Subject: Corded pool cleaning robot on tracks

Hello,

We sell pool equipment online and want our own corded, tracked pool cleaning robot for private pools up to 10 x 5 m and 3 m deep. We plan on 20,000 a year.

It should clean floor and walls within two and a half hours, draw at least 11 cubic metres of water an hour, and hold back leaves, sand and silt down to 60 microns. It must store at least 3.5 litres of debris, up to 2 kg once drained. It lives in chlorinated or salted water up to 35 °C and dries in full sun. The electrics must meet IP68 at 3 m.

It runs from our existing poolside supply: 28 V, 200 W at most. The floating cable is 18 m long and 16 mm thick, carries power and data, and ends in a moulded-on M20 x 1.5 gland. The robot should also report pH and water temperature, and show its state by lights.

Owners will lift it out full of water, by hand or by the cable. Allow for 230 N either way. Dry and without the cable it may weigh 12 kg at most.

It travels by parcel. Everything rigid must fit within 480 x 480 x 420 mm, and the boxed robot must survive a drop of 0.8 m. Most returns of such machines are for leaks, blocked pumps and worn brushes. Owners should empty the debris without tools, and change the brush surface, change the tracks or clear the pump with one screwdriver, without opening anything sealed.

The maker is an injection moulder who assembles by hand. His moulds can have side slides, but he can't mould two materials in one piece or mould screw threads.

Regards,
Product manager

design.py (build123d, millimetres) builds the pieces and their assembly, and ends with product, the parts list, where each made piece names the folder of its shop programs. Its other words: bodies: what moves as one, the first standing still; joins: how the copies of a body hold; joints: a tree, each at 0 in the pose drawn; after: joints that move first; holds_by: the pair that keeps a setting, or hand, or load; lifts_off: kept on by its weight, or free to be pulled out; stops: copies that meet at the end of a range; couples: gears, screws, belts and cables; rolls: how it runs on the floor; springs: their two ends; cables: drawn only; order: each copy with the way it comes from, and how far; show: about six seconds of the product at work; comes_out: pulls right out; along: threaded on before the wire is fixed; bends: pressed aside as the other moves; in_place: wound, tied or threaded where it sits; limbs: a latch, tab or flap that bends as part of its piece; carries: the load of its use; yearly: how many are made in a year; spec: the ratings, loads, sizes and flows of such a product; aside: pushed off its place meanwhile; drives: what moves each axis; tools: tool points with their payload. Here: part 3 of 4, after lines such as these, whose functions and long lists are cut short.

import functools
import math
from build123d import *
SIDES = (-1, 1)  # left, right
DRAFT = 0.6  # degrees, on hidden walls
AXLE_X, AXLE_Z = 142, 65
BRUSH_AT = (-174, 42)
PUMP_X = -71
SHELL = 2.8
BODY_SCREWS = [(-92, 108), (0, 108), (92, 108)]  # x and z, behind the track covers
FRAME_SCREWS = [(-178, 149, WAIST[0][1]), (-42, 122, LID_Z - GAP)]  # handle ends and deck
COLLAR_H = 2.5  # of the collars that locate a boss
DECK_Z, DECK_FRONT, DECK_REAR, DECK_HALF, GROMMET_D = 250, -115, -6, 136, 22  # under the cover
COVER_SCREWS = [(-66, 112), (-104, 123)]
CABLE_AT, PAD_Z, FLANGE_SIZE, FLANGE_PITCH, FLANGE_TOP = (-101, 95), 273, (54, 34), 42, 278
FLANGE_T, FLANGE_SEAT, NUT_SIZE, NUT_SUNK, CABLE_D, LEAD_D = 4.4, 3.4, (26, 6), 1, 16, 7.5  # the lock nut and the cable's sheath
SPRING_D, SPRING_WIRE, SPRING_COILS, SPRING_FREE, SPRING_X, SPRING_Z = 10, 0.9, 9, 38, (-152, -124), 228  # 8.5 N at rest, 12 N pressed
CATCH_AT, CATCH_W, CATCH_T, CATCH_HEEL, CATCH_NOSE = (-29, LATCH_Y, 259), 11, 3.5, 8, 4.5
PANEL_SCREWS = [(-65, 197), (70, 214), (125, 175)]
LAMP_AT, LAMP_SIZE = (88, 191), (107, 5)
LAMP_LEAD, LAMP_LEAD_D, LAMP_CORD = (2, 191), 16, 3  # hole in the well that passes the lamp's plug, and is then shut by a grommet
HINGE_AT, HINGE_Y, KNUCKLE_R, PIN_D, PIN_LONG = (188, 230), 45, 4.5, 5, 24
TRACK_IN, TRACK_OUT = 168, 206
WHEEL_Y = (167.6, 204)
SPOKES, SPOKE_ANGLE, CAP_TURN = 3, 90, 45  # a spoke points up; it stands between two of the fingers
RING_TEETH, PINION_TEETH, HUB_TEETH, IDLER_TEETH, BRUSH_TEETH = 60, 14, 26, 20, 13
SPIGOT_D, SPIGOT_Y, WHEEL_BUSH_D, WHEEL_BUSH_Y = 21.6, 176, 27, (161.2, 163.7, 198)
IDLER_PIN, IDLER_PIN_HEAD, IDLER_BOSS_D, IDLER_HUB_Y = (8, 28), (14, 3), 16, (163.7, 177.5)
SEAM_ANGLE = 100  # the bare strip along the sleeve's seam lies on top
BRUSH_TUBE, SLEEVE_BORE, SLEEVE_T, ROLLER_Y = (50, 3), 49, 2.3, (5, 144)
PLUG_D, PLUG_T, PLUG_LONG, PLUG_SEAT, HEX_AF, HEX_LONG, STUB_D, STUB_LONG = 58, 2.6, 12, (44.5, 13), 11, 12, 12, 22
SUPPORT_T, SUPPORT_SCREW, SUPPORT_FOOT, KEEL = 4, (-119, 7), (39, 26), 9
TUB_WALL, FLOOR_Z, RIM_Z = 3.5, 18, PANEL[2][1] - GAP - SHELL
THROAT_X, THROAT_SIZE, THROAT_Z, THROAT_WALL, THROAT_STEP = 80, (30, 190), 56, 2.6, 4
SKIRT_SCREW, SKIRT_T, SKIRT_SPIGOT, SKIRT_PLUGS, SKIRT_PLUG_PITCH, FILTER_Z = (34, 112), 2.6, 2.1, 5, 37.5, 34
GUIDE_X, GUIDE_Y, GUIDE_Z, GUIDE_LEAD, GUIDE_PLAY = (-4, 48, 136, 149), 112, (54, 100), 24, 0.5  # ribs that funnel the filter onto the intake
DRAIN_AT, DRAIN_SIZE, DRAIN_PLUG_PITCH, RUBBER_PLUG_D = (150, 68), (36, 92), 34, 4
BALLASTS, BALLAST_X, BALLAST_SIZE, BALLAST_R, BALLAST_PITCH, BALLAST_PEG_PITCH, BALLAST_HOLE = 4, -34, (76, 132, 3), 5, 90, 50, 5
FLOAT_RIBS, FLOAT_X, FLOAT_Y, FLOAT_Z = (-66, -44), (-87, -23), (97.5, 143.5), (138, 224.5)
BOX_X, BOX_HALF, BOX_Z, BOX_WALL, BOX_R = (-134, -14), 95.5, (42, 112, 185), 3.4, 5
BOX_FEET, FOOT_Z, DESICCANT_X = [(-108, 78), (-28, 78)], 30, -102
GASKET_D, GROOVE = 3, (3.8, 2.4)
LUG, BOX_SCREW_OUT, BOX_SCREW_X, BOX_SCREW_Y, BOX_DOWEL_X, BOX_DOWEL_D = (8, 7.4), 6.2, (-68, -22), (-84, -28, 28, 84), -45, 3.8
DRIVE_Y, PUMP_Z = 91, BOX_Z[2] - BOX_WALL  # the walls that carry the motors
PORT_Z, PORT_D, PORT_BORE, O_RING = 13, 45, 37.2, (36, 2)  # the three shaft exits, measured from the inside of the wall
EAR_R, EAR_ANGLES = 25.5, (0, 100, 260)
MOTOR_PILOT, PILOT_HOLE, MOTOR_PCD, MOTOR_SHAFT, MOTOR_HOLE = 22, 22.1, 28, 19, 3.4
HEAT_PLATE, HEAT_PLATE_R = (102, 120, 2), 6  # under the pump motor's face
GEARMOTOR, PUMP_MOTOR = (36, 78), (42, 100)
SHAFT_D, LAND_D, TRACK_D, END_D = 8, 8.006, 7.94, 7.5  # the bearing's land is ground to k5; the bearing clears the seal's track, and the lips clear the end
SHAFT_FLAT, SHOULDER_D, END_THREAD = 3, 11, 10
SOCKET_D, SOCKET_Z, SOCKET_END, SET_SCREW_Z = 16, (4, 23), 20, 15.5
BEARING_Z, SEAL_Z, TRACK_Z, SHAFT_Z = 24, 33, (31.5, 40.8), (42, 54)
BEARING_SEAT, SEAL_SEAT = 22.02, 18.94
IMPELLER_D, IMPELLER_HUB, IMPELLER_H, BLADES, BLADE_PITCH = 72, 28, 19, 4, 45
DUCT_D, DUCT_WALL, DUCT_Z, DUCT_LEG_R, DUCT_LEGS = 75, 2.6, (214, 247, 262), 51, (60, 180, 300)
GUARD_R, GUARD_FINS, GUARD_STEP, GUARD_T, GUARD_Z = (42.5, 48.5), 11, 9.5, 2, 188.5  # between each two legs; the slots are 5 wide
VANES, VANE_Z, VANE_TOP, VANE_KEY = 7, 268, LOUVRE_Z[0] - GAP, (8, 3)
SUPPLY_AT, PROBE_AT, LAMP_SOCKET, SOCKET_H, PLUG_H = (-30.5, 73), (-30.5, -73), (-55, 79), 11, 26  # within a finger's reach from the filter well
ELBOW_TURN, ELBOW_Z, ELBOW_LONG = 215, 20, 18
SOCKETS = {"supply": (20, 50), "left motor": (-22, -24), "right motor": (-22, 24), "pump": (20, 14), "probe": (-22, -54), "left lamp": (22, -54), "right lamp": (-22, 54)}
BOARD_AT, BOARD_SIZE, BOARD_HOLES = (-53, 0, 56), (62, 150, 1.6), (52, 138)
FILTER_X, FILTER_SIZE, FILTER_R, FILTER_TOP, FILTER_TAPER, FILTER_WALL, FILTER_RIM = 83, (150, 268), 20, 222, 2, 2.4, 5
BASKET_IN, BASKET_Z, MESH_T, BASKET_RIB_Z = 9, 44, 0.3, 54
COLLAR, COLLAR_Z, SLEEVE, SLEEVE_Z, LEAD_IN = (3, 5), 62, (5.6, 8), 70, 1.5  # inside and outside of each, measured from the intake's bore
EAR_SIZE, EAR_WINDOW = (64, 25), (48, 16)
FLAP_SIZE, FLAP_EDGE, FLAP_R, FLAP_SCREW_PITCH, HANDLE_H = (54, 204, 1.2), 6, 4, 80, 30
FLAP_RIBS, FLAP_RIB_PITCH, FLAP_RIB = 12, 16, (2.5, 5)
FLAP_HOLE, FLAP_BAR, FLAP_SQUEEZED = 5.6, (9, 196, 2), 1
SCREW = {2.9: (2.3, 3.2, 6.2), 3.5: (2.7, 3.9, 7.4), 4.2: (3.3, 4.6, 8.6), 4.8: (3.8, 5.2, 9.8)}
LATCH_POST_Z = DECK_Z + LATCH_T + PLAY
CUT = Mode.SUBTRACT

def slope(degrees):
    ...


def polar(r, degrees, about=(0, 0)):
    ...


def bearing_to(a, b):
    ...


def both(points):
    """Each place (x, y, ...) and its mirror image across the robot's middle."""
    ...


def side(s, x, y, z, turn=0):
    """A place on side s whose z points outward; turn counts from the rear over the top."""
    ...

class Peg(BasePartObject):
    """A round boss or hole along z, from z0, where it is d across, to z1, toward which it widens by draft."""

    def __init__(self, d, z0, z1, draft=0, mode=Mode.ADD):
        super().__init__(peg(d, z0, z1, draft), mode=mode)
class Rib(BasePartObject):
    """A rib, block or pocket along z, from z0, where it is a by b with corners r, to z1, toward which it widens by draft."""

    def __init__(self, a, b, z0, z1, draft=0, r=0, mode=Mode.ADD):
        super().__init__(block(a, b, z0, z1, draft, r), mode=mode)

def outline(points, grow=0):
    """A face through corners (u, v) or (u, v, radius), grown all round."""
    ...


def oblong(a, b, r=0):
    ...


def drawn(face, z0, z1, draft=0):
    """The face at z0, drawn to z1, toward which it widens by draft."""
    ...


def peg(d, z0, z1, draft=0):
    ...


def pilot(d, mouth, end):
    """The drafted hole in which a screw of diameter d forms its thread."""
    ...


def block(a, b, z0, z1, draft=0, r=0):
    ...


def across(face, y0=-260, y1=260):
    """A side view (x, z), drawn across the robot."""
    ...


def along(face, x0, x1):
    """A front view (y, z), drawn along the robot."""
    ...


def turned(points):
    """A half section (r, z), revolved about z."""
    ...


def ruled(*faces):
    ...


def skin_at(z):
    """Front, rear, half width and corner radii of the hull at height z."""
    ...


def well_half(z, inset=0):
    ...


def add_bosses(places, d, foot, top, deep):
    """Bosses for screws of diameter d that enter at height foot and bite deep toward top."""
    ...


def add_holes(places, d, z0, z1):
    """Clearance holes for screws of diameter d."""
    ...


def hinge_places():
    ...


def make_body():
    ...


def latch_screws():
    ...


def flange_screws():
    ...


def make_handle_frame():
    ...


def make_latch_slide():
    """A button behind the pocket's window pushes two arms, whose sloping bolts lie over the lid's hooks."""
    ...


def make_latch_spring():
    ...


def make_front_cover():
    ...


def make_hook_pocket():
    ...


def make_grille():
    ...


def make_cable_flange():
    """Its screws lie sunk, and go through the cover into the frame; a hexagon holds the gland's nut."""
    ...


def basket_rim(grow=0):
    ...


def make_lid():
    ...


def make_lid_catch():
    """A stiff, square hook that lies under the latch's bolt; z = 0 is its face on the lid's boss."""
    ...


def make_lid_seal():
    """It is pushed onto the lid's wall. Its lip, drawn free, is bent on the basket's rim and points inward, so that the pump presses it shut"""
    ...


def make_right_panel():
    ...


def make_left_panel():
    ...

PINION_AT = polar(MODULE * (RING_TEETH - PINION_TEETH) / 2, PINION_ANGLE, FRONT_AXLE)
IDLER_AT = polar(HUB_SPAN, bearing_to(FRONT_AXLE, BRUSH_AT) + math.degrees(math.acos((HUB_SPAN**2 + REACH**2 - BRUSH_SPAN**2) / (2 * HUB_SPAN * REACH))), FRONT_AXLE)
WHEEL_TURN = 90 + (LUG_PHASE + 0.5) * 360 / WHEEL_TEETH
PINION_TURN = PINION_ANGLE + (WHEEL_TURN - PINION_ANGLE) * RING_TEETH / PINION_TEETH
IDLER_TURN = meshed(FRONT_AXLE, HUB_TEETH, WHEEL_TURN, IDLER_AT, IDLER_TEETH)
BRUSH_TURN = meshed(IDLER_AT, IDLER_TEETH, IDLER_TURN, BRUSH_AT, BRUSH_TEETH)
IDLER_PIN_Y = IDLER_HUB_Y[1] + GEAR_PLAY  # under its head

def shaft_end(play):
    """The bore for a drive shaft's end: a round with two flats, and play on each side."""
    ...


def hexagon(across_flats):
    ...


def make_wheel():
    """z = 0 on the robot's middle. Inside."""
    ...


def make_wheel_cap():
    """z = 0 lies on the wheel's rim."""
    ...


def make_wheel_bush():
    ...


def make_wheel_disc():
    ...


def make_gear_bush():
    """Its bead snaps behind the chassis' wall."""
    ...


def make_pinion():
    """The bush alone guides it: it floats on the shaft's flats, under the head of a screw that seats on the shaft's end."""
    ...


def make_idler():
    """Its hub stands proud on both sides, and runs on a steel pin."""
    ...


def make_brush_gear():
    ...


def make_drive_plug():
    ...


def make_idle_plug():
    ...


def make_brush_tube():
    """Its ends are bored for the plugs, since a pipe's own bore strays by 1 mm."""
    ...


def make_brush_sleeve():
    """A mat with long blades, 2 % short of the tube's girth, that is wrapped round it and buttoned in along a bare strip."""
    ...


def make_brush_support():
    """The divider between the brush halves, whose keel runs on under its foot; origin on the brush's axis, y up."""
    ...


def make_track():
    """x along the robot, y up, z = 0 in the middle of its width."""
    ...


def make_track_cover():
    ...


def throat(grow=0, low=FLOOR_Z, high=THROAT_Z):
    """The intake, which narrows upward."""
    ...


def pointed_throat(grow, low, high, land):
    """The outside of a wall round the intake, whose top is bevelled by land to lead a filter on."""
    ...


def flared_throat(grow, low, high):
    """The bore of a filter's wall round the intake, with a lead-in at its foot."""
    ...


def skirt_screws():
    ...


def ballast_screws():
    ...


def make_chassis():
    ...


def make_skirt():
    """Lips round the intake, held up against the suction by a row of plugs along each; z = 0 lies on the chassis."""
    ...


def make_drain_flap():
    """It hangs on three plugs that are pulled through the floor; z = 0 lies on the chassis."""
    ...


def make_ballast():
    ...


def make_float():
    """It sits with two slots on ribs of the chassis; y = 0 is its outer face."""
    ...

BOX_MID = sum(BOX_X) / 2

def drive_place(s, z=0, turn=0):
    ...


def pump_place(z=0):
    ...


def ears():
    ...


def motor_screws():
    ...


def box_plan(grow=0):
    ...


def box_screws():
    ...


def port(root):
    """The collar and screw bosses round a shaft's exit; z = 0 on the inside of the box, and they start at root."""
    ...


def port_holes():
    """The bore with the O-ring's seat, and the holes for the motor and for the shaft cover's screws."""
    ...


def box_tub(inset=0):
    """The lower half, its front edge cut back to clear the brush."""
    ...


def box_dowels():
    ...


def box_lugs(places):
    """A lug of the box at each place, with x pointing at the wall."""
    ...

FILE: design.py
def make_motor_box():
    low, split, _ = BOX_Z
    wide, deep = GROOVE
    with BuildPart() as box:
        add(box_tub())
        add(ruled(*(Pos(0, 0, split - drop) * box_plan(grow) for grow, drop in ((wide + 1.2, 0), (wide + 1.1, deep + 2.2), (-0.5, deep + 2.8)))))
        with Locations(*box_lugs(box_dowels())):
            Rib(*LUG, 0, -4, -DRAFT, 2)
            add(turned([(0, 0), (BOX_DOWEL_D / 2, 0), (BOX_DOWEL_D / 2 - 0.05, 4.5), (1, 6), (0, 6)]))
        with Locations(*box_lugs(box_screws())):
            Rib(*LUG, 0, -13, -DRAFT, 2)
            with Locations((5, 0)):
                Rib(5.4, 2.4, -3, -13, -DRAFT)
            add(pilot(3.5, 0, -11), mode=CUT)
        add([drive_place(s) * port(2) for s in SIDES])
        add([box_tub(BOX_WALL), drawn(box_plan(wide - 1) - box_plan(-1), split, split - deep)], mode=CUT)
        for s in SIDES:
            # Two square lands and a cradle for each gearmotor
            x, z = PINION_AT
            land = outline([(s * y, height) for y, height in ((DRIVE_Y, z + 13), (DRIVE_Y + 2, z + 14), (DRIVE_Y + 2, low + 2), (DRIVE_Y - 0.2, low + 2), (DRIVE_Y, z - 16.5))])
            add([along(land, x + u - 2.5, x + u + 2.5) & box_tub(1) for u, _ in motor_screws()[:2]])
            cradle = Pos(x + 4, s * 36, 0) * block(26, 2, z - 10, low + 1, DRAFT)
            add(cradle - drive_place(s) * peg(GEARMOTOR[0] + 0.2, 0, -80))
            add([drive_place(s) * hole for hole in port_holes()], mode=CUT)
        add_bosses(both(BOX_FEET), 4.2, FOOT_Z, low + 1, low - FOOT_Z)
        add_bosses([(BOARD_AT[0] + u, v) for u, v in board_holes()], 2.9, BOARD_AT[2], low + 2, 9.5)
        # Pocket for the desiccant, low enough for the gearmotors to pass over it
        with Locations((DESICCANT_X, 0)):
            Rib(27.6, 21.6, low + 12, low + 2, DRAFT)
            Rib(23.8, 17.8, low + BOX_WALL, low + 12, DRAFT, mode=CUT)
    return box.part


def duct_legs():
    return [polar(DUCT_LEG_R, a) for a in DUCT_LEGS]


def socket_holes():
    return [(SUPPLY_AT, 16), (PROBE_AT, 12), *((at, 12) for at in both([LAMP_SOCKET]))]


def make_box_cover():
    _, split, top = BOX_Z
    with BuildPart() as cover:
        add(drawn(box_plan(), split, top, -DRAFT))
        add(drawn(box_plan(GROOVE[0] + 1.2), split, split + 4, -1))
        with Locations(*box_lugs(box_screws() + box_dowels())):
            Rib(*LUG, 0, 4, -1, 2)
        # Ribs against the pressure of 3 m of water
        with Locations(*((x, y) for x in BOX_X for y in (-52, 0, 52))):
            add(ruled(Pos(0, 0, split + 3) * oblong(9, 2.6), Pos(0, 0, top - 4) * oblong(2, 1.4)))
        with Locations(*((BOX_MID, y) for y in (-50, 50))):
            Rib(BOX_X[1] - BOX_X[0] - 6, 2, top + 5, top - 1, 1)
        add(pump_place() * port(1))
        add_bosses([(PUMP_X + u, v) for u, v in duct_legs()], 3.5, top + 11, top - 1, 11.5)
        add(drawn(box_plan(-BOX_WALL), split, top - BOX_WALL, -DRAFT), mode=CUT)
        add([pump_place() * hole for hole in port_holes()], mode=CUT)
        add_holes(box_screws(), 3.5, split, split + 4)
        with Locations(*box_dowels()):
            Peg(BOX_DOWEL_D + 0.2, split, split + 4, mode=CUT)
        for at, d in socket_holes():
            with Locations(at):
                Peg(d + 0.3, top - 5, top + 1, mode=CUT)
    return cover.part


def heat_plate_opening():
    """Corners of the opening, which clears the motor's pilot and has a notch for each screw."""
    r, w, tip = PILOT_HOLE / 2, MOTOR_HOLE / 2, (MOTOR_PCD + MOTOR_HOLE) / 2
    quarter = [(r, -w), (tip, -w, w - 0.1), (tip, w, w - 0.1), (r, w), (r, r, 9)]
    return [(*polar(math.hypot(u, v), bearing_to((0, 0), (u, v)) + 45 + 90 * k), *radius) for k in range(4) for u, v, *radius in quarter]


def make_heat_plate():
    """It spreads the pump motor's heat over the cover, which the pumped water cools. The thermal paste on both its faces is left off"""
    a, b, t = HEAT_PLATE
    with BuildPart() as plate:
        with BuildSketch():
            RectangleRounded(a, b, HEAT_PLATE_R)
            add(outline(heat_plate_opening()), mode=CUT)
        extrude(amount=t)
    return plate.part


def make_box_gasket():
    """A ring of round section, drawn as moulded; z = 0 through its middle."""
    path = box_plan(GROOVE[0] / 2 - 1).outer_wire()
    with BuildPart() as gasket:
        with BuildSketch(Plane(path @ 0, z_dir=path % 0)):
            Circle(GASKET_D / 2)
        sweep(path=path)
    return gasket.part


def make_shaft_cover(stock=0):
    """z = 0 on the inside of the box. It slides over a 608 bearing and holds an 8 x 19 x 7 shaft seal; stock is left in the bearing's seat for boring."""
    spigot, flange, seat, seal = PORT_BORE / 2 - 0.2, PORT_Z + 3, BEARING_SEAT / 2, SEAL_SEAT / 2
    with BuildPart() as cover:
        add(turned([(spigot - 2.2, 7), (spigot - 0.6, 7), (spigot - 0.06, 7.8), (spigot, PORT_Z), (PORT_D / 2, PORT_Z), (PORT_D / 2, flange), (13.8, flange), (13.6, SEAL_Z),
                    (12.2, SEAL_Z + 1), (12.1, SEAL_Z + 7), (9.9, SEAL_Z + 7), (seal, SEAL_Z + 6.4), (seal, SEAL_Z), (8.2, SEAL_Z), (8.2, BEARING_Z + 7),
                    (seat - stock, BEARING_Z + 7), (seat - stock, BEARING_Z + 2 * stock), (seat + 0.3, BEARING_Z - 0.6), (seat + 0.5, PORT_Z), (spigot - 2.3, PORT_Z)]))
        for angle in EAR_ANGLES:
            with Locations(Rot(0, 0, angle) * Pos(EAR_R - 2.5, 0)):
                Rib(13, 8, PORT_Z, flange, r=3.9)
        add_holes(ears(), 3.5, PORT_Z, flange)
    return cover.part


def make_drive_shaft():
    """z = 0 on the inside of the box: socket for the motor's shaft, a ground land for the bearing, a hard-chromed track for the seal, a ramp, and two flats with an M4 end thread."""
    r, land, (flat, end) = SHAFT_D / 2, LAND_D / 2, SHAFT_Z
    thread_end = end - END_THREAD
    with BuildPart() as shaft:
        add(turned([(r + 0.3, SOCKET_Z[0]), (SOCKET_D / 2 - 0.3, SOCKET_Z[0]), (SOCKET_D / 2, SOCKET_Z[0] + 0.3), (SOCKET_D / 2, SOCKET_Z[1]),
                    (SHOULDER_D / 2, SOCKET_Z[1]), (SHOULDER_D / 2, BEARING_Z), (land, BEARING_Z), (land, TRACK_Z[0]), (TRACK_D / 2, TRACK_Z[0]), (TRACK_D / 2, TRACK_Z[1]),
                    (END_D / 2, flat), (END_D / 2, end - 0.4), (END_D / 2 - 0.4, end), (2.2, end), (2, end - 0.35),
                    (2, thread_end), (1.65, thread_end), (1.65, thread_end - 3), (0, thread_end - 4), (0, SOCKET_END + 2.4), (r, SOCKET_END), (r, SOCKET_Z[0] + 0.3)]))
        with PolarLocations(SHAFT_FLAT + 2, 2):
            Rib(4, 10, flat, end, mode=CUT)
        with Locations(Pos(0, 0, SET_SCREW_Z) * Rot(0, 90, 0)):
            Peg(4, 0, SOCKET_D, mode=CUT)
    return shaft.part


def blade(low=0, high=2.4):
    """One twisted blade along +x; low and high are measured up from its underside, and a low of None reaches far down and spreads."""
    sections = []
    for r, half in ((10, 7), (IMPELLER_D / 2 + 1, 20)):
        mid, rise = IMPELLER_H / 2 - 1.2, half * BLADE_PITCH / (2 * math.pi * r)
        corners = [(-half, mid + rise + high), (half, mid - rise + high), *(((half + 3, -30), (-half - 3, -30)) if low is None else ((half, mid - rise + low), (-half, mid + rise + low)))]
        sections.append(Pos(r, 0, 0) * (Plane.YZ * outline(corners)))
    return ruled(*sections)


def make_impeller():
    """z = 0 where its bore begins; it lifts water when it turns anticlockwise, seen from above."""
    r, seat = IMPELLER_HUB / 2, SHAFT_Z[1] - SHAFT_Z[0] - 0.5
    with BuildPart() as impeller:
        with PolarLocations(0, BLADES):
            add(blade())
        Peg(IMPELLER_D, -1, IMPELLER_H + 1, mode=Mode.INTERSECT)
        # The hub is drafted upward, and downward under the blades
        Peg(IMPELLER_HUB, 0, IMPELLER_H, -1.5)
        with PolarLocations(0, BLADES):
            add(peg(IMPELLER_HUB + 0.2, 0, IMPELLER_H, 1.5) & blade(None, 0.3))
        add(turned([(6.6, 0), (r - 2.2, 0), (r - 2.4, seat), (6.8, seat)]), mode=CUT)
        Peg(IMPELLER_HUB - 5.4, seat + 3, IMPELLER_H, 1, mode=CUT)
        add(drawn(shaft_end(0.03), seat, 0, DRAFT), mode=CUT)
        Peg(4.4, seat, seat + 3, mode=CUT)
    return impeller.part


def vane_keys(play=0):
    """They stand in notches of the duct's rim."""
    wide, deep = VANE_KEY
    return [Rot(0, 0, angle) * Pos(DUCT_D / 2, 0) * block(12, wide + 2 * play, DUCT_Z[2] + 1, DUCT_Z[2] - deep - play, -2) for angle in DUCT_LEGS]

def make_duct():
    """Finger guard, bell mouth and tube, on three legs that sit over their bosses; x = y = 0 on the pump's axis."""
    (low, mid, top), (inner, outer) = DUCT_Z, GUARD_R
    r, foot = DUCT_D / 2, BOX_Z[2] + 11
    with BuildPart() as duct:
        add(turned([(inner, low), (outer, low), (outer - 0.05, low + DUCT_WALL), (inner + 0.6, low + DUCT_WALL + 0.4), (r + DUCT_WALL + 0.4, low + 8), (r + DUCT_WALL, top - 1.5),
                    (r + DUCT_WALL - 0.8, top), (r + 0.2, top), (r, mid), (r + 0.3, low + 7), (r + 2, low + 2.6)]))
        add(vane_keys(0.2), mode=CUT)
        with Locations(*(Rot(0, 0, angle) * Pos(DUCT_LEG_R - 0.4, 0) for angle in DUCT_LEGS)):
            Rib(15.6, 14.8, low, low + DUCT_WALL + 0.4, -1, 3)
        with Locations(*(Rot(0, 0, leg + 60 + (k - GUARD_FINS // 2) * GUARD_STEP) * Pos(sum(GUARD_R) / 2, 0) for leg in DUCT_LEGS for k in range(GUARD_FINS))):
            Rib(outer - inner - 0.8, GUARD_T, GUARD_Z, low, DRAFT)
        with Locations(*duct_legs()):
            Peg(13.6, low, foot - COLLAR_H, -1)
            Peg(8.2, foot + 2.6, low + 4, 1, mode=CUT)
            Peg(SCREW[3.5][2] + 0.3, foot, foot - COLLAR_H, 10, mode=CUT)
        add_holes(duct_legs(), 3.5, foot, foot + 3)
    return duct.part


def vane_room():
    """What the vanes fill; it stays clear of the duct's bore."""
    r, (_, mid, top) = DUCT_D / 2, DUCT_Z
    return turned([(0, mid), (r - 0.4, mid), (r - 0.1, top), (r + 1, top), (r + 1, VANE_TOP), (0, VANE_TOP)])


def make_guide_vanes():
    """They straighten the jet. Their ring lies on the duct, under the grille, and lifts out to free the impeller."""
    r, hub, (_, mid, top) = DUCT_D / 2, IMPELLER_HUB / 2, DUCT_Z
    with BuildPart() as vanes:
        with PolarLocations((r + hub) / 2 - 0.2, VANES):
            add(ruled(*(Pos(0, 0, z) * oblong(r - hub + 1.6, thick) for z, thick in ((mid, 1.6), (top, 2), (top + 2, 1.8)))))
        add(vane_room(), mode=Mode.INTERSECT)
        add(turned([(hub - 2.1, mid), (hub - 0.3, mid), (hub, top), (hub - 0.2, top + 3), (7, VANE_Z + 2), (0, VANE_Z + 2), (0, VANE_Z - 0.2), (6, VANE_Z - 0.2), (hub - 2.4, top + 1.8)]))
        add(turned([(r - 0.1, top), (r + DUCT_WALL - 0.2, top), (r + DUCT_WALL - 0.4, VANE_TOP), (r + 0.1, VANE_TOP)]))
        add([key & turned([(r + 0.1, top), (r + 0.2, top - 4), (r + DUCT_WALL - 0.5, top - 4), (r + DUCT_WALL - 0.4, top)]) for key in vane_keys()])
    return vanes.part


def board_holes():
    return both([(way * BOARD_HOLES[0] / 2, BOARD_HOLES[1] / 2) for way in SIDES])


def make_main_board():
    with BuildPart() as board:
        with BuildSketch():
            Rectangle(*BOARD_SIZE[:2])
            with Locations(*board_holes()):
                Circle(1.6, mode=CUT)
        extrude(amount=BOARD_SIZE[2])
    return board.part


# ======== Filters
def filter_tub(inset, low):
    """A tapered room, inset from the fine filter's outside, from height low up to the rim."""
    return drawn(basket_rim(-inset), FILTER_TOP + FILTER_WALL, low, -FILTER_TAPER)


def windows(inset, low, high):
    """Two rows of windows in each wall: a solid for each, listed by the way in which its wall faces."""
    out = {}
    a, b = (size - 2 * FILTER_R - 10 for size in FILTER_SIZE)
    for name, turn, span, far, columns in (("+X", 0, b, FILTER_SIZE[0], 4), ("-X", 180, b, FILTER_SIZE[0], 4), ("+Y", 90, a, FILTER_SIZE[1], 2), ("-Y", 270, a, FILTER_SIZE[1], 2)):
        wide, tall = (span + 7) / columns, (high - low + 7) / 2
        out[name] = [Pos(FILTER_X, 0, 0) * Rot(0, 0, turn) * along(Pos((i - (columns - 1) / 2) * wide, (low + high) / 2 + j * tall / 2) * oblong(wide - 7, tall - 7, 3),
                                                                    far / 2 - inset - 12, far / 2 + 1) for i in range(columns) for j in SIDES]
    return out


FINE_WINDOWS, BASKET_WINDOWS = (0, FILTER_Z + 14, FILTER_TOP - 14), (BASKET_IN, BASKET_Z + 14, FILTER_TOP - 14)


def ear_place(s):
    """Where an ear of the fine filter stands on its rim, just outside the basket's."""
    return Pos(FILTER_X, s * (FILTER_SIZE[1] / 2 + FILTER_RIM + GUIDE_PLAY + FILTER_WALL / 2), FILTER_TOP)


def ear_window(s, reach=FILTER_WALL):
    return ear_place(s) * side(s, 0, 0, EAR_WINDOW[1] / 2 + 3) * block(*EAR_WINDOW, -FILTER_WALL, reach, 1, 5)


def make_fine_filter():
    wide, high = EAR_SIZE
    with BuildPart() as frame:
        add(filter_tub(0, FILTER_Z) & Pos(FILTER_X, 0, 0) * block(300, 400, FILTER_Z, FILTER_TOP))
        add(drawn(basket_rim(FILTER_RIM), FILTER_TOP - FILTER_WALL, FILTER_TOP))
        add(filter_tub(FILTER_WALL, FILTER_Z + FILTER_WALL), mode=CUT)
        add([window for wall in windows(*FINE_WINDOWS).values() for window in wall], mode=CUT)
        # A collar round the intake keeps the silt in, also when the frame is lifted out
        add(pointed_throat(COLLAR[1], FILTER_Z + 1, COLLAR_Z, 1.1))
        add(flared_throat(COLLAR[0], FILTER_Z, COLLAR_Z + 1), mode=CUT)
        # Ears to lift it by
        for s in SIDES:
            ear = across(outline([(wide / 2, 0), (wide / 2 - 3, high, 6), (3 - wide / 2, high, 6), (-wide / 2, 0)]))
            add(ear_place(s) * (ear & block(wide + 2, FILTER_WALL, 0, high, -DRAFT)))
            add(ear_place(s) * Pos(0, -s * FILTER_WALL / 2) * block(wide, 2 * FILTER_WALL, 0, -FILTER_WALL))
            add(ear_window(s), mode=CUT)
    return frame.part


def flap_screws():
    return [(THROAT_X - THROAT_SIZE[0] / 2 - SLEEVE[1] - 2, k * FLAP_SCREW_PITCH) for k in (-1, 0, 1)]


def handle_feet():
    return both([(FILTER_X, FILTER_SIZE[1] / 2 - 8)])


def basket_ribs():
    """One on each corner; their feet centre the basket in the fine filter before its sleeve meets the collar."""
    at = lambda z, inset: basket_rim(-inset - (FILTER_TOP + FILTER_WALL - z) * slope(FILTER_TAPER))
    knee = at(BASKET_RIB_Z, FILTER_WALL + MESH_T + GUIDE_PLAY)
    edges = drawn(knee, BASKET_RIB_Z, FILTER_TOP, DRAFT).fuse(ruled(Pos(0, 0, BASKET_Z) * at(BASKET_Z, BASKET_IN + 0.5), Pos(0, 0, BASKET_RIB_Z) * knee))
    a, b = (size / 2 - FILTER_R for size in FILTER_SIZE)
    return [edges & Pos(FILTER_X + i * a, j * b) * Rot(0, 0, bearing_to((0, 0), (i, j))) * Pos(FILTER_R / 2, 0) * block(FILTER_R, 1, BASKET_Z, FILTER_TOP, 0.5)
            for i in SIDES for j in SIDES]


def make_basket():
    with BuildPart() as basket:
        add([filter_tub(BASKET_IN, BASKET_Z), *basket_ribs()])
        add(drawn(basket_rim(FILTER_RIM), FILTER_TOP, FILTER_TOP + FILTER_WALL))
        add(filter_tub(BASKET_IN + FILTER_WALL, BASKET_Z + FILTER_WALL), mode=CUT)
        add([window for wall in windows(*BASKET_WINDOWS).values() for window in wall], mode=CUT)
        # Sleeve over the fine filter's collar, with a wide seat for the flap and its bosses
        add(throat(SLEEVE[1], BASKET_Z + 1, SLEEVE_Z))
        add_bosses(flap_screws(), 2.9, SLEEVE_Z, BASKET_Z + 1, SLEEVE_Z - BASKET_Z - FILTER_WALL)
        add([flared_throat(SLEEVE[0], BASKET_Z, SLEEVE_Z - FILTER_WALL), throat(0.4, COLLAR_Z, SLEEVE_Z + 1)], mode=CUT)
        with Locations(*handle_feet()), GridLocations(12, 1, 2, 1):
            Peg(3.2, FILTER_TOP, FILTER_TOP + FILTER_WALL, mode=CUT)
    return basket.part


def handle_arch(drop=0):
    """What lies under the handle's top, moved down by drop."""
    foot = handle_feet()[1][1]
    return Pos(0, -drop) * outline([(-foot - 3, 0), (-foot + 34, HANDLE_H, 40), (foot - 34, HANDLE_H, 40), (foot + 3, 0)])


def make_basket_handle():
    """A ribbed bridge with two pegs in each foot; x across the robot, y up from the basket's rim."""
    foot = handle_feet()[1][1]
    with BuildPart() as handle:
        with BuildSketch():
            add(handle_arch())
            add(handle_arch(3), mode=CUT)
            with GridLocations(2 * foot, 1, 2, 1), Locations((0, 1.5)):
                Rectangle(7, 3)
        extrude(amount=10, both=True)
        add(drawn(handle_arch(1) - handle_arch(13), -5, 5) & Rot(-90, 0, 0) * block(2 * foot - 30, 2, HANDLE_H - 14, HANDLE_H, 2))
        with Locations(*(Pos(way * foot, 0, z) * Rot(90, 0, 0) for way in SIDES for z in (-6, 6))):
            Peg(3, 0, 2)
    return handle.part


def make_intake_flap():
    """It bends along its held edge; ribs bridge the seat, so that the water in a lifted robot can't press it through."""
    (a, b, t), (thick, high) = FLAP_SIZE, FLAP_RIB
    start, end = FLAP_EDGE + 1.5, a - FLAP_EDGE - 0.5
    rib = across(outline([(start, t), (end, t), (end - high, t + high, 2), (start + high + 0.5, t + high, 2)])) & Pos(a / 2, 0) * block(2 * a, thick, t, t + high, -1)
    with BuildPart() as flap:
        with BuildSketch():
            with Locations((a / 2 - FLAP_EDGE, 0)):
                RectangleRounded(a, b, FLAP_R)
            with Locations(*((0, y) for _, y in flap_screws())):
                Circle(FLAP_HOLE / 2, mode=CUT)
        extrude(amount=t)
        with GridLocations(1, FLAP_RIB_PITCH, 1, FLAP_RIBS):
            add(rib)
    return flap.part


def make_flap_bar():
    """It holds the intake flap's edge; its collars stand on the basket's bosses, at z = 0, and limit the squeeze."""
    a, b, t = FLAP_BAR
    with BuildPart() as bar:
        Rib(a, b, FLAP_SQUEEZED, FLAP_SQUEEZED + t, r=2)
        with Locations(*((0, y) for _, y in flap_screws())):
            Peg(FLAP_HOLE - 0.2, 0, FLAP_SQUEEZED)
            Peg(SCREW[2.9][1], 0, FLAP_SQUEEZED + t, mode=CUT)
    return bar.part


def mesh_sleeve(inset, low, high):
    with BuildPart() as mesh:
        add(filter_tub(inset + FILTER_WALL, low - 5))
        add(filter_tub(inset + FILTER_WALL + MESH_T, low - 6), mode=CUT)
        split(bisect_by=Plane.XY.offset(high + 5), keep=Keep.BOTTOM)
    return mesh.part


# ======== Bought parts
def make_screw(d, long, head, high, point=0):
    """A pan head screw; z = 0 under the head."""
    with BuildPart() as screw:
        add(turned([(0, -long), (d / 10 if point else d * 0.39, -long), (d / 2, -long + (point or d * 0.12)), (d / 2, 0), (head / 2, 0), (head / 2, high * 0.55),
                    (head * 0.33, high), (0, high)]))
        with PolarLocations(0, 2, angular_range=180):
            Rib(head * 0.55, d / 5, high * 0.45, high, mode=CUT)
    return screw.part


def make_tapping_screw(d, long):
    return make_screw(d, long, 1.9 * d, 0.83 * d, 0.8 * d)


def make_ring(bore, d, low, high):
    with BuildPart() as ring:
        Peg(d, low, high)
        if bore:
            Peg(bore, low, high, mode=CUT)
    return ring.part


def make_idler_pin():
    """z = 0 under the head."""
    (d, long), (head, high) = IDLER_PIN, IDLER_PIN_HEAD
    with BuildPart() as pin:
        add(turned([(0, -long), (d / 2 - 0.6, -long), (d / 2, 1 - long), (d / 2, 0), (head / 2, 0), (head / 2, high - 1), (head / 2 - 1, high), (0, high)]))
    return pin.part


def make_o_ring():
    with BuildPart() as ring:
        Torus(sum(O_RING) / 2, O_RING[1] / 2)
    return ring.part


def make_shaft_seal():
    with BuildPart() as seal:
        add(turned([(9.5, 0), (9.5, 7), (7.8, 7), (7.8, 1.8), (5.6, 1.8), (5.6, 5.6), (3.8, 5.6), (4.6, 3.4), (4.6, 1.6), (3.8, 0.6), (3.8, 0)]))
    return seal.part


def make_motor_case(d, long, gearhead=0, more=0):
    """z = 0 on its face, which has four M3 holes and a pilot; more lengthens the pilot."""
    with BuildPart() as case:
        Peg(d, 0, -(gearhead or long - 6))
        Peg(d - 1.5, 0, 6 - long)
        Peg(d - 8, 0, -long)
        Peg(MOTOR_PILOT, 0, 2 + more)
        Peg(SHAFT_D + 0.1, 2 + more, -16, mode=CUT)
        with Locations(*motor_screws()):
            Peg(3, 0, -7, mode=CUT)
    return case.part


def make_motor_shaft(long):
    with BuildPart() as shaft:
        Peg(SHAFT_D, -15.8, long)
        with Locations((SHAFT_FLAT + 2, 0)):
            Rib(4, 10, long - 12, long, mode=CUT)
    return shaft.part


def make_socket(d, flats):
    """A panel socket: the thread for its lock nut lies below z = 0, the one for the plug's ring above its flange."""
    with BuildPart() as socket:
        Peg(d, -8, SOCKET_H)
        add(drawn(hexagon(flats), 0, 3))
    return socket.part


def make_plug(d, ring):
    """z = 0 as on its socket."""
    with BuildPart() as plug:
        add(turned([(d / 2, 3.5), (ring / 2, 3.5), (ring / 2, 15), (d / 2 - 1, 15), (d / 3, PLUG_H), (0, PLUG_H), (0, SOCKET_H), (d / 2, SOCKET_H)]))
    return plug.part


def make_elbow_plug(d, ring):
    """z = 0 as on its socket; the lead leaves along x."""
    with BuildPart() as plug:
        add(turned([(d / 2, 3.5), (ring / 2, 3.5), (ring / 2, 14), (d / 2 - 1, 14), (d / 2 - 1, PLUG_H), (0, PLUG_H), (0, SOCKET_H), (d / 2, SOCKET_H)]))
        with Locations(Plane.YZ.location * Pos(0, ELBOW_Z)):
            Peg(LEAD_D + 4, 0, ELBOW_LONG, -3)
    return plug.part


def make_floating_cable():
    """z = 0 on the flange. The foamed jacket ends in the gland; the sheath runs on to the plug."""
    with BuildPart() as cable:
        Peg(CABLE_D, 7, 104)
        Peg(LEAD_D, -12, 7)
    return cable.part


def make_grommet():
    """z = 0 on the deck."""
    r = GROMMET_D / 2
    with BuildPart() as grommet:
        add(turned([(LEAD_D / 2, 1.5), (r + 1, 1.5), (r + 1, 0), (r, 0), (r, -SHELL), (r + 0.8, -SHELL), (r - 0.5, -SHELL - 1.5), (LEAD_D / 2, -SHELL - 1.5)]))
    return grommet.part


def make_lamp_grommet():
    """z = 0 on the well's outside; a thin web closes round the lamp's lead."""
    r, bore, middle = LAMP_LEAD_D / 2, LAMP_CORD / 2 + 0.1, -SHELL / 2
    with BuildPart() as grommet:
        add(turned([(bore, middle + 0.5), (r - 2.5, middle + 0.5), (r - 2, 1.6), (r + 1, 1.6), (r + 1, 0.1), (r, 0.1), (r, -SHELL - 0.1), (r + 0.8, -SHELL - 0.1),
                    (r - 0.5, -SHELL - 1.6), (r - 2, -SHELL - 1.6), (r - 2.5, middle - 0.5), (bore, middle - 0.5)]))
    return grommet.part


def make_lock_nut(d, flats, high=4):
    with BuildPart() as nut:
        add(drawn(hexagon(flats), 0, -high))
        Peg(d, 0, -high, mode=CUT)
    return nut.part


def make_spiral_gland():
    """M20 gland that is moulded onto the cable and its strain member; its nut runs on as a spiral bend guard."""
    low, high, turns = 26, 80, 6
    with BuildPart() as gland:
        Peg(20, 0, -12)
        add(drawn(hexagon(24), 0, 3.5))
        Peg(21, 0, 6)
        Peg(26.5, 5, 7)
        add(drawn(hexagon(23), 7, 20))
        Peg(23, 20, low + 1, -6)
        with PolarLocations(11, 12):
            Rib(2.4, 2, 20, low - 0.5, -3)
        Peg(19.6, high - 1, high + 10)
        pitch = (high - low) / turns
        coil = lambda a: (10.9 - 1.1 * a / turns, low - 0.5 + pitch * a)
        for k in range(2 * turns):
            steps = [k / 2 + i / 16 for i in range(9)]
            add(Solid.make_loft([Rot(0, 0, 360 * a) * (Plane.XZ * outline([(8.05, coil(a)[1] - 1.1), (coil(a)[0], coil(a)[1] - 1.1), (coil(a)[0], coil(a)[1] + 1.3),
                                                                           (8.05, coil(a)[1] + 1.3)])).outer_wire() for a in steps]))
        add(make_floating_cable(), mode=CUT)
    return gland.part


def make_probe():
    """A cartridge that plugs onto its socket."""
    with BuildPart() as probe:
        add(make_plug(12, 15))
        Peg(12, 15, PLUG_H + 4)
        with Locations((0, 0, PLUG_H + 4)):
            Sphere(4.5)
    return probe.part


def make_light_bar():
    """z outward from the robot's middle: a potted strip behind the panel, with its lens in the slot."""
    with BuildPart() as bar:
        Rib(LAMP_SIZE[0] + 10, 12, well_half(LAMP_AT[1] - 6) + 0.05, 161.4, r=2)
        Rib(LAMP_SIZE[0] - 0.3, LAMP_SIZE[1] - 0.3, 161, 164.5, r=2.2)
    return bar.part


def make_desiccant():
    with BuildPart() as sachet:
        Rib(24, 18, 0, 34, r=4)
    return sachet.part


# ======== Places of the copies
UNDER = Rot(180, 0, 0)  # a screw that is driven upward
WHEELS = [(s, way) for s in SIDES for way in SIDES]  # left front, left rear, right front, right rear
PORTS = [drive_place(-1), drive_place(1), pump_place()]
SHAFTS = [drive_place(-1, turn=PINION_TURN), drive_place(1, turn=PINION_TURN), pump_place()]
BRUSHES = [side(s, BRUSH_AT[0], 0, BRUSH_AT[1], BRUSH_TURN) for s in SIDES]
ROLLERS = [side(s, BRUSH_AT[0], ROLLER_Y[0], BRUSH_AT[1], SEAM_ANGLE) for s in SIDES]
WASHERS = [Pos(x, y, FLOOR_Z - SKIRT_SPIGOT) * UNDER for x, y in skirt_screws()] + [Pos(*at, LATCH_POST_Z) for at in latch_screws()]
IMPELLER_Z = SHAFT_Z[0] + 0.5
FLOOR_TOP = FLOOR_Z + TUB_WALL
ON_PORT = lambda places, z: [port * Pos(*at, z) for port in PORTS for at in places]

# Each kind of screw, by what it holds: the place under each head. The M3, M4 and set screws go in with thread locker.
SCREWS = {
    "Screw 4.8x19": {"wheels": [side(s, way * AXLE_X, SPIGOT_Y + 3, AXLE_Z) for s, way in WHEELS]},
    "Screw 4.2x22": {"ballast": [Pos(x, y, FLOOR_TOP + BALLASTS * BALLAST_SIZE[2]) for x, y in ballast_screws()]},
    "Screw 4.2x16": {"body": [side(s, x, skin_at(z)[2], z) for s in SIDES for x, z in BODY_SCREWS]},
    "Screw 4.2x13": {"frame": [Pos(x, y, z - SHELL) * UNDER for x, y, z in both(FRAME_SCREWS)],
                     "feet": [Pos(x, y, FOOT_Z - 3) * UNDER for x, y in both(BOX_FEET)]},
    "Screw 3.5x19": {"flange": [Pos(*at, PAD_Z + FLANGE_SEAT) for at in flange_screws()]},
    "Screw 3.5x13": {"cover": [Pos(x, y, DECK_Z - SHELL) * UNDER for x, y in both(COVER_SCREWS)],
                     "latch": [place * Pos(0, 0, 1) for place in WASHERS[4:]],
                     "catches": [Pos(x, y, z - CATCH_T) * UNDER for x, y, z in both([CATCH_AT])],
                     "panels": [side(s, x, well_half(z, SHELL), z) * UNDER for s in SIDES for x, z in PANEL_SCREWS],
                     "box": [Pos(x, y, BOX_Z[1] + 4) for x, y in box_screws()],
                     "ports": ON_PORT(ears(), PORT_Z + 3),
                     "duct": [Pos(PUMP_X + u, v, BOX_Z[2] + 13.6) for u, v in duct_legs()],
                     "skirt": [place * Pos(0, 0, 1) for place in WASHERS[:4]],
                     "support": [Pos(x, y, FLOOR_Z - 3) * UNDER for x, y in both([SUPPORT_SCREW])],
                     "brushes": [place * Pos(0, 0, ROLLER_Y[1] + PLUG_T - HEX_LONG + 3) for place in BRUSHES]},
    "Screw 2.9x9.5": {"board": [Pos(BOARD_AT[0] + u, v, BOARD_AT[2] + BOARD_SIZE[2]) for u, v in board_holes()],
                      "flap": [Pos(x, y, SLEEVE_Z + FLAP_SQUEEZED + FLAP_BAR[2]) for x, y in flap_screws()]},
    "Screw M3x8": {"gearmotors": ON_PORT(motor_screws(), BOX_WALL)[:8]},
    "Screw M3x10": {"pump": ON_PORT(motor_screws(), BOX_WALL)[8:]},
    "Screw M4x8": {"pinions": [place * Pos(0, 0, SHAFT_Z[1]) for place in SHAFTS[:2]]},
    "Screw M4x10": {"impeller": [pump_place(SHAFT_Z[1] + 3)]},
}


def screw_places(kind):
    return [place for places in SCREWS[kind].values() for place in places]


def screws(use):
    """The names of the screws that hold one thing."""
    kind = next(kind for kind in SCREWS if use in SCREWS[kind])
    first = sum(len(places) for name, places in list(SCREWS[kind].items())[:list(SCREWS[kind]).index(use)])
    return [f"{kind}-{first + k + 1}" for k in range(len(SCREWS[kind][use]))]


def copies(places, piece):
    return [place * piece for place in places]


if __name__ == "__main__":
    here = Location()
    right_panel = make_right_panel()
    axles = [side(s, way * AXLE_X, 0, AXLE_Z) for s, way in WHEELS]
    assembly = Compound(children=[
        here * make_chassis(),  # Chassis-1
        here * make_body(),  # Body-1
        here * make_handle_frame(),  # Handle frame-1
        here * make_front_cover(),  # Front cover-1
        here * make_hook_pocket(),  # Hook pocket-1
        here * make_grille(),  # Grille-1
        here * make_lid(),  # Lid-1
        here * make_left_panel(),  # Left panel-1
        here * right_panel,  # Right panel-1
        Pos(*CABLE_AT, PAD_Z) * make_cable_flange(),  # Cable flange-1
        *copies([Pos(at) for at in both([CATCH_AT])], make_lid_catch()),  # Lid catch
        here * make_lid_seal(),  # Lid seal-1
        here * make_latch_slide(),  # Latch slide-1
        Pos(SPRING_X[0], 0, SPRING_Z) * Rot(0, 90, 0) * make_latch_spring(),  # Latch spring-1
        *copies([place * Pos(0, 0, -PIN_LONG / 2) for place in hinge_places()], make_ring(0, PIN_D, 0, PIN_LONG)),  # Hinge pin
        *copies([side(s, LAMP_AT[0], 0, LAMP_AT[1]) for s in SIDES], make_light_bar()),  # Light bar
        *copies([side(s, LAMP_LEAD[0], well_half(LAMP_LEAD[1]), LAMP_LEAD[1]) for s in SIDES], make_lamp_grommet()),  # Lamp grommet
        Pos(*CABLE_AT, FLANGE_TOP) * make_spiral_gland(),  # Spiral gland-1
        Pos(*CABLE_AT, PAD_Z + NUT_SUNK) * make_lock_nut(20, *NUT_SIZE),  # Lock nut M20-1
        Pos(*CABLE_AT, FLANGE_TOP) * make_floating_cable(),  # Floating cable-1
        Pos(*CABLE_AT, DECK_Z) * make_grommet(),  # Grommet-1
        *copies([Pos(0, s * (TRACK_IN + TRACK_OUT) / 2, AXLE_Z) * Rot(90, 0, 0) for s in SIDES], make_track()),  # Track
        *copies([side(s, way * AXLE_X, 0, AXLE_Z, WHEEL_TURN) for s, way in WHEELS], make_wheel()),  # Wheel
        *copies([side(s, way * AXLE_X, WHEEL_Y[1], AXLE_Z, SPOKE_ANGLE) * Rot(0, 0, -CAP_TURN) for s, way in WHEELS], make_wheel_cap()),  # Wheel cap
        *copies(axles, make_wheel_bush()),  # Wheel bush
        *copies(axles, make_wheel_disc()),  # Wheel disc
        *copies([side(s, 0, 0, AXLE_Z) for s in SIDES], make_track_cover()),  # Track cover
        *copies([side(s, x, 0, z) for s in SIDES for x, z in (PINION_AT, BRUSH_AT)], make_gear_bush()),  # Gear bush
        *copies([side(s, PINION_AT[0], 0, PINION_AT[1], PINION_TURN) for s in SIDES], make_pinion()),  # Pinion
        *copies([side(s, IDLER_AT[0], 0, IDLER_AT[1], IDLER_TURN) for s in SIDES], make_idler()),  # Idler
        *copies([side(s, IDLER_AT[0], IDLER_PIN_Y, IDLER_AT[1]) for s in SIDES], make_idler_pin()),  # Idler pin
        *copies(WASHERS, make_ring(4.3, 12, 0, 1)),  # Wide washer
        *copies(BRUSHES, make_brush_gear()),  # Brush gear
        *copies([place * Pos(0, 0, ROLLER_Y[1] + PLUG_T) * UNDER for place in BRUSHES], make_drive_plug()),  # Drive plug
        *copies([place * Pos(0, 0, ROLLER_Y[0] - PLUG_T) for place in BRUSHES], make_idle_plug()),  # Idle plug
        *copies(ROLLERS, make_brush_tube()),  # Brush tube
        *copies(ROLLERS, make_brush_sleeve()),  # Brush sleeve
        side(-1, BRUSH_AT[0], 0, BRUSH_AT[1]) * make_brush_support(),  # Brush support-1
        Pos(THROAT_X, 0, FLOOR_Z) * make_skirt(),  # Skirt-1
        *copies([Pos(x, y, FLOOR_Z) for x, y in both([DRAIN_AT])], make_drain_flap()),  # Drain flap
        *copies([Pos(BALLAST_X, 0, FLOOR_TOP + k * BALLAST_SIZE[2]) for k in range(BALLASTS)], make_ballast()),  # Ballast
        *copies([Pos(sum(FLOAT_X) / 2, s * FLOAT_Y[1], sum(FLOAT_Z) / 2) * Rot(0, 0, 90 - 90 * s) for s in SIDES], make_float()),  # Float
        here * make_motor_box(),  # Motor box-1
        here * make_box_cover(),  # Box cover-1
        Pos(0, 0, BOX_Z[1] - GROOVE[1] / 2) * make_box_gasket(),  # Box gasket-1
        *copies(PORTS, make_shaft_cover()),  # Shaft cover
        *copies(ON_PORT([(0, 0)], PORT_Z - 1.35), make_o_ring()),  # O-ring
        *copies(ON_PORT([(0, 0)], SEAL_Z), make_shaft_seal()),  # Shaft seal
        *copies(ON_PORT([(0, 0)], BEARING_Z), make_ring(13.1, 22, 0, 7)),  # Bearing outer ring
        *copies(ON_PORT([(0, 0)], BEARING_Z), make_ring(SHAFT_D, 12.5, 0, 7)),  # Bearing inner ring
        *copies(SHAFTS, make_drive_shaft()),  # Drive shaft
        *copies([place * Pos(SOCKET_D / 2, 0, SET_SCREW_Z) * Rot(0, 90, 0) for place in SHAFTS], make_ring(0, 4, -5, 0)),  # Set screw
        *copies(PORTS[:2], make_motor_case(*GEARMOTOR, 30)),  # Gearmotor
        *copies(SHAFTS[:2], make_motor_shaft(MOTOR_SHAFT)),  # Gearmotor shaft
        pump_place(-HEAT_PLATE[2]) * make_heat_plate(),  # Heat plate-1
        pump_place(-HEAT_PLATE[2]) * make_motor_case(*PUMP_MOTOR, more=HEAT_PLATE[2]),  # Pump motor-1
        pump_place(-HEAT_PLATE[2]) * make_motor_shaft(MOTOR_SHAFT + HEAT_PLATE[2]),  # Pump motor shaft-1
        pump_place(IMPELLER_Z) * make_impeller(),  # Impeller-1
        Pos(PUMP_X, 0, 0) * make_duct(),  # Duct-1
        Pos(PUMP_X, 0, 0) * make_guide_vanes(),  # Guide vanes-1
        Pos(BOARD_AT) * make_main_board(),  # Main board-1
        Pos(DESICCANT_X, 0, BOX_Z[0] + BOX_WALL) * make_desiccant(),  # Desiccant-1
        Pos(*SUPPLY_AT, BOX_Z[2]) * make_socket(16, 19),  # Supply socket-1
        Pos(*SUPPLY_AT, BOX_Z[2]) * Rot(0, 0, ELBOW_TURN) * make_elbow_plug(16, 20),  # Supply plug-1
        Pos(*SUPPLY_AT, PUMP_Z) * make_lock_nut(16, 20),  # Lock nut M16-1
        *copies([Pos(*at, BOX_Z[2]) for at in both([LAMP_SOCKET])], make_socket(12, 16)),  # Lamp socket
        *copies([Pos(*at, BOX_Z[2]) for at in both([LAMP_SOCKET])], make_plug(12, 15)),  # Lamp plug
        Pos(*PROBE_AT, BOX_Z[2]) * make_socket(12, 16),  # Probe socket-1
        Pos(*PROBE_AT, BOX_Z[2]) * make_probe(),  # Probe-1
        *copies([Pos(*at, PUMP_Z) for at in [*both([LAMP_SOCKET]), PROBE_AT]], make_lock_nut(12, 17)),  # Lock nut M12
        here * make_fine_filter(),  # Fine filter-1
        here * mesh_sleeve(*FINE_WINDOWS),  # Fine mesh-1
        here * make_basket(),  # Basket-1
        here * mesh_sleeve(*BASKET_WINDOWS),  # Coarse mesh-1
        Pos(FILTER_X, 0, FILTER_TOP + FILTER_WALL) * Plane.YZ.location * make_basket_handle(),  # Basket handle-1
        Pos(flap_screws()[1][0], 0, SLEEVE_Z) * make_intake_flap(),  # Intake flap-1
        Pos(flap_screws()[1][0], 0, SLEEVE_Z) * make_flap_bar(),  # Flap bar-1
        *copies(screw_places("Screw 4.8x19"), make_tapping_screw(4.8, 19)),  # Screw 4.8x19
        *copies(screw_places("Screw 4.2x22"), make_tapping_screw(4.2, 22)),  # Screw 4.2x22
        *copies(screw_places("Screw 4.2x16"), make_tapping_screw(4.2, 16)),  # Screw 4.2x16
        *copies(screw_places("Screw 4.2x13"), make_tapping_screw(4.2, 13)),  # Screw 4.2x13
        *copies(screw_places("Screw 3.5x19"), make_tapping_screw(3.5, 19)),  # Screw 3.5x19
        *copies(screw_places("Screw 3.5x13"), make_tapping_screw(3.5, 13)),  # Screw 3.5x13
        *copies(screw_places("Screw 2.9x9.5"), make_tapping_screw(2.9, 9.5)),  # Screw 2.9x9.5
        *copies(screw_places("Screw M3x8"), make_screw(3, 8, 5.6, 2.4)),  # Screw M3x8
        *copies(screw_places("Screw M3x10"), make_screw(3, 10, 5.6, 2.4)),  # Screw M3x10
        *copies(screw_places("Screw M4x8"), make_screw(4, 8, 8, 3.1)),  # Screw M4x8
        *copies(screw_places("Screw M4x10"), make_screw(4, 10, 8, 3.1)),  # Screw M4x10
    ])


# ======== The product
GREY, BLACK, GLOSS, DARK, CREAM = "#63627a plastic", "#1b1b1f plastic", "#141418 plastic", "#34333f plastic", "#e4dfcb plastic"
UP, DOWN, FORWARD = [0, 0, 1], [0, 0, -1], [-1, 0, 0]
HANDS = [(1, -1, "left"), (2, 1, "right")]


def made(name, material, finish, **more):
    return {name: {"folder": name.lower().replace(" ", "_"), "material": material, "finish": finish, **more}}


def bought(name, what, finish, material, grams, **more):
    return {name: {"bought": what, "finish": finish, "material": material, "grams": grams, **more}}


def thread(male, d, pitch, z0, z1, at=(0, 0)):
    return {"male": male, "d": d, "pitch": pitch, "from": [*at, z0], "to": [*at, z1]}


def put(names, way=None, travel=40):
    return {"put": [names] if isinstance(names, str) else names, **({"from": list(way), "travel": travel} if way else {})}


def out(s):
    return [0, s, 0]


def hinge(name, x, y, z, axis=(0, -1, 0)):
    return {"name": name, "type": "hinge", "on": "chassis", "moves": name, "at": [x, y, z], "axis": list(axis)}


def shaft_exit(k, way):
    """The steps that close one of the motor box's three shaft exits."""
    flat = list(Plane(SHAFTS[k - 1]).x_dir)
    return [put((screws("gearmotors") + screws("pump"))[4 * k - 4:4 * k], way, 25),
            {"group": f"shaft {k}", "steps": [put(f"Drive shaft-{k}"), put([f"Bearing outer ring-{k}", f"Bearing inner ring-{k}"], way, 35)]},
            put(f"@shaft {k}", way, 25), put(f"Set screw-{k}", flat, 8), put(f"O-ring-{k}", way, 50),
            {"group": f"seal cover {k}", "steps": [put(f"Shaft cover-{k}"), put(f"Shaft seal-{k}", way, 12)]},
            put(f"@seal cover {k}", way, 55), put(screws("ports")[3 * k - 3:3 * k], way, 20)]


def connector(name, d, what, grams, plug=None):
    """A sealed panel socket, and the plug or cartridge whose ring screws onto it: its name, what it is, finish, material and grams."""
    ring = lambda male: thread(male, d, 1, SOCKET_H, 3.5)
    plug = plug or (f"{name} plug", f"keyed cable plug M{d}, {what}, IP68, with screw ring", BLACK, "PBT-GF30", grams)
    return {**bought(f"{name} socket", f"keyed panel socket M{d}, {what}, IP68, with sealing ring and leads", BLACK, "PBT-GF30", grams, threads=[thread(True, d, 1.5, 0, -8), ring(True)]),
            **bought(*plug, threads=[ring(False)])}


def lead(d, finish, *points):
    return {"d": d, "finish": finish, "through": [["chassis", list(at), list(way)] for at, way in points]}

def service_loop(about, r, top, bottom, start, turn):
    """Slack that lets the box's cover be lifted and laid aside: a turn of a lead round a place, falling from top to bottom."""
    count = abs(turn) // 90
    angles, way = [start + k * turn / count for k in range(count + 1)], math.copysign(90, turn)
    fall = (top - bottom) / (r * math.radians(abs(turn)))
    return [((*polar(r, a, about), top - k * (top - bottom) / count), (*polar(1, a + way), -fall)) for k, a in enumerate(angles)]


def socket(name, off=0):
    return (BOARD_AT[0] + SOCKETS[name][0], SOCKETS[name][1] + off, BOARD_AT[2] + BOARD_SIZE[2] + 4), DOWN


MOTOR_THREADS = [thread(False, 3, 0.5, 0, -7, at) for at in motor_screws()]
GEARMOTOR_NAME = "DC gear motor 36 mm, 24 V 20 W, 40:1, 120 rpm, 0.8 N m, with Hall encoder and thermal cut-out"
PUMP_MOTOR_NAME = "brushless motor 42 mm, 24 to 30 V 100 W, 2800 rpm, 0.25 N m, with built-in commutation, tacho and thermal cut-out"
CABLE_NAME = "floating cable 2 x 1.5 + 0.5 mm2 with aramid strain member, sheath 7.5 in a foamed jacket of 16, and moulded-on spiral gland M20 x 1.5 (the robot's end of 18 m)"
WHEEL_RATIO = RING_TEETH / PINION_TEETH

product = {
    "name": "Tracked pool cleaning robot",
    "yearly": 20000,
    "pieces": {
        **made("Chassis", "ABS", BLACK), **made("Body", "ASA", GREY), **made("Handle frame", "ASA", GREY), **made("Front cover", "ASA", GLOSS),
        **made("Hook pocket", "ASA", GLOSS), **made("Grille", "ASA", BLACK), **made("Lid", "ASA", GREY), **made("Left panel", "ASA", DARK),
        **made("Right panel", "ASA", DARK), **made("Cable flange", "PBT-GF30", BLACK), **made("Lid catch", "acetal (POM)", BLACK),  # the flange's grade is UV-stabilised
        **made("Latch slide", "PP-GF30", BLACK), **made("Latch spring", "stainless steel 316", "stainless steel"), **made("Lid seal", "silicone", "#3a3a40 plastic"),
        **made("Track", "TPU", "black rubber"), **made("Wheel", "acetal (POM)", BLACK), **made("Wheel cap", "ASA", GREY), **made("Wheel bush", "HDPE", CREAM),
        **made("Wheel disc", "acetal (POM)", CREAM), **made("Track cover", "ASA", GREY), **made("Gear bush", "HDPE", CREAM), **made("Pinion", "acetal (POM)", CREAM),
        **made("Idler", "acetal (POM)", CREAM), **made("Brush gear", "acetal (POM)", CREAM), **made("Drive plug", "ABS", BLACK), **made("Idle plug", "ABS", BLACK),
        **made("Brush tube", "PVC", BLACK), **made("Brush sleeve", "TPE", "black rubber"), **made("Brush support", "acetal (POM)", BLACK),
        **made("Skirt", "TPE", "black rubber"), **made("Drain flap", "rubber EPDM", "black rubber"), **made("Ballast", "stainless steel 316", "stainless steel"),
        **made("Float", "foam", "#d8d8d8 plastic"), **made("Motor box", "PBT-GF30", CREAM), **made("Box cover", "PBT-GF30", CREAM),
        **made("Box gasket", "silicone", "#c0281e plastic"), **made("Shaft cover", "PBT-GF30", CREAM), **made("Heat plate", "aluminium 5052-H32", "aluminium"),
        **made("Drive shaft", "stainless steel 316", "stainless steel",
               threads=[thread(False, 4, 0.7, SHAFT_Z[1], SHAFT_Z[1] - END_THREAD), {"male": False, "d": 4, "pitch": 0.7, "from": [SOCKET_D / 2, 0, SET_SCREW_Z], "to": [SHAFT_D / 2, 0, SET_SCREW_Z]}]),
        **made("Impeller", "PP-GF30", BLACK), **made("Duct", "PP-GF30", BLACK), **made("Guide vanes", "PP-GF30", BLACK), **made("Main board", "FR4", "green plastic"),
        **made("Fine filter", "PP", "#2b2d33 plastic"), **made("Basket", "PP", "white plastic"), **made("Basket handle", "PP", "white plastic"),
        **made("Intake flap", "silicone", "#3a3a40 plastic"), **made("Flap bar", "PP", "white plastic"),
        **bought("Gearmotor", GEARMOTOR_NAME, "zinc steel", "steel", 420, threads=MOTOR_THREADS), **bought("Gearmotor shaft", GEARMOTOR_NAME, "steel", "steel", 13),
        **bought("Pump motor", PUMP_MOTOR_NAME, "blackened steel", "steel", 800, threads=MOTOR_THREADS), **bought("Pump motor shaft", PUMP_MOTOR_NAME, "steel", "steel", 13),
        **bought("Shaft seal", "twin-lip shaft seal 8 x 19 x 7, NBR, stainless spring", "black rubber", "rubber NBR", 3),
        **bought("Light bar", "potted LED light bar 24 V 1 W, IP68, with lead", "#3fe0d8 plastic", "PC", 24),
        **bought("Spiral gland", CABLE_NAME, BLACK, "PA6", 18, threads=[thread(True, 20, 1.5, 0, -12)]),
        **bought("Lock nut M20", "gland lock nut M20 x 1.5", BLACK, "PA6", 2, threads=[thread(False, 20, 1.5, 0, -NUT_SIZE[1])]),
        **bought("Lock nut M16", "gland lock nut M16 x 1.5", BLACK, "PA6", 1, threads=[thread(False, 16, 1.5, 0, -4)]),
        **bought("Lock nut M12", "gland lock nut M12 x 1.5", BLACK, "PA6", 1, threads=[thread(False, 12, 1.5, 0, -4)]),
        **bought("Floating cable", CABLE_NAME, "#77768c plastic", "TPE", 20),
        **bought("Desiccant", "silica gel sachet 10 g", "white plastic", "paper", 10),
        **bought("Fine mesh", "woven filter mesh 50 microns, sleeve", "#e8e8e8 plastic", "PP", 14), **bought("Coarse mesh", "woven filter mesh 180 microns, sleeve", "#b9bcc2 plastic", "PP", 14),
        **bought("Wide washer", "ISO 7093 washer M4, A4", "stainless steel", "stainless steel 316", 0.8),
        **bought("Hinge pin", "knurled pin 5 x 24, A4, knurl 5.3 at its outer end", "stainless steel", "stainless steel 316", 3.8),  # drawn without the knurl
        **bought("Idler pin", "headed, knurled pin 8 x 28, A4, knurl 8.15 on its last 10 mm", "stainless steel", "stainless steel 316", 14.6),  # drawn without the knurl
        **bought("Grommet", "slit grommet for a 22 mm hole and a 7.5 mm cable", "black rubber", "rubber EPDM", 2),
        **bought("Lamp grommet", "slit grommet for a 16 mm hole and a 3 mm cable", "black rubber", "rubber EPDM", 1),
        **connector("Supply", 16, "3 poles, 10 A", 8), **connector("Lamp", 12, "2 poles, 2 A", 4),
        **connector("Probe", 12, "4 poles, 2 A", 4, ("Probe", "pH and temperature probe, a plug-on cartridge M12 with screw ring, IP68, with wetted storage cap", "#2f6fb5 plastic", "PPSU", 8)),
        "O-ring": {"bought": "ORING 36x2", "material": "rubber NBR"}, "Bearing outer ring": {"bought": "BEARING 608"}, "Bearing inner ring": {"bought": "BEARING 608"},
        **{name: {"bought": size, "finish": "stainless steel", "material": "stainless steel 316"} for name, size in (
            ("Set screw", "ISO4026 M4x5"), ("Screw M3x8", "ISO7045 M3x8"), ("Screw M3x10", "ISO7045 M3x10"), ("Screw M4x8", "ISO7045 M4x8"), ("Screw M4x10", "ISO7045 M4x10"),
            *((kind, kind.replace("Screw", "TAPPING")) for kind in SCREWS if "M" not in kind))},
    },
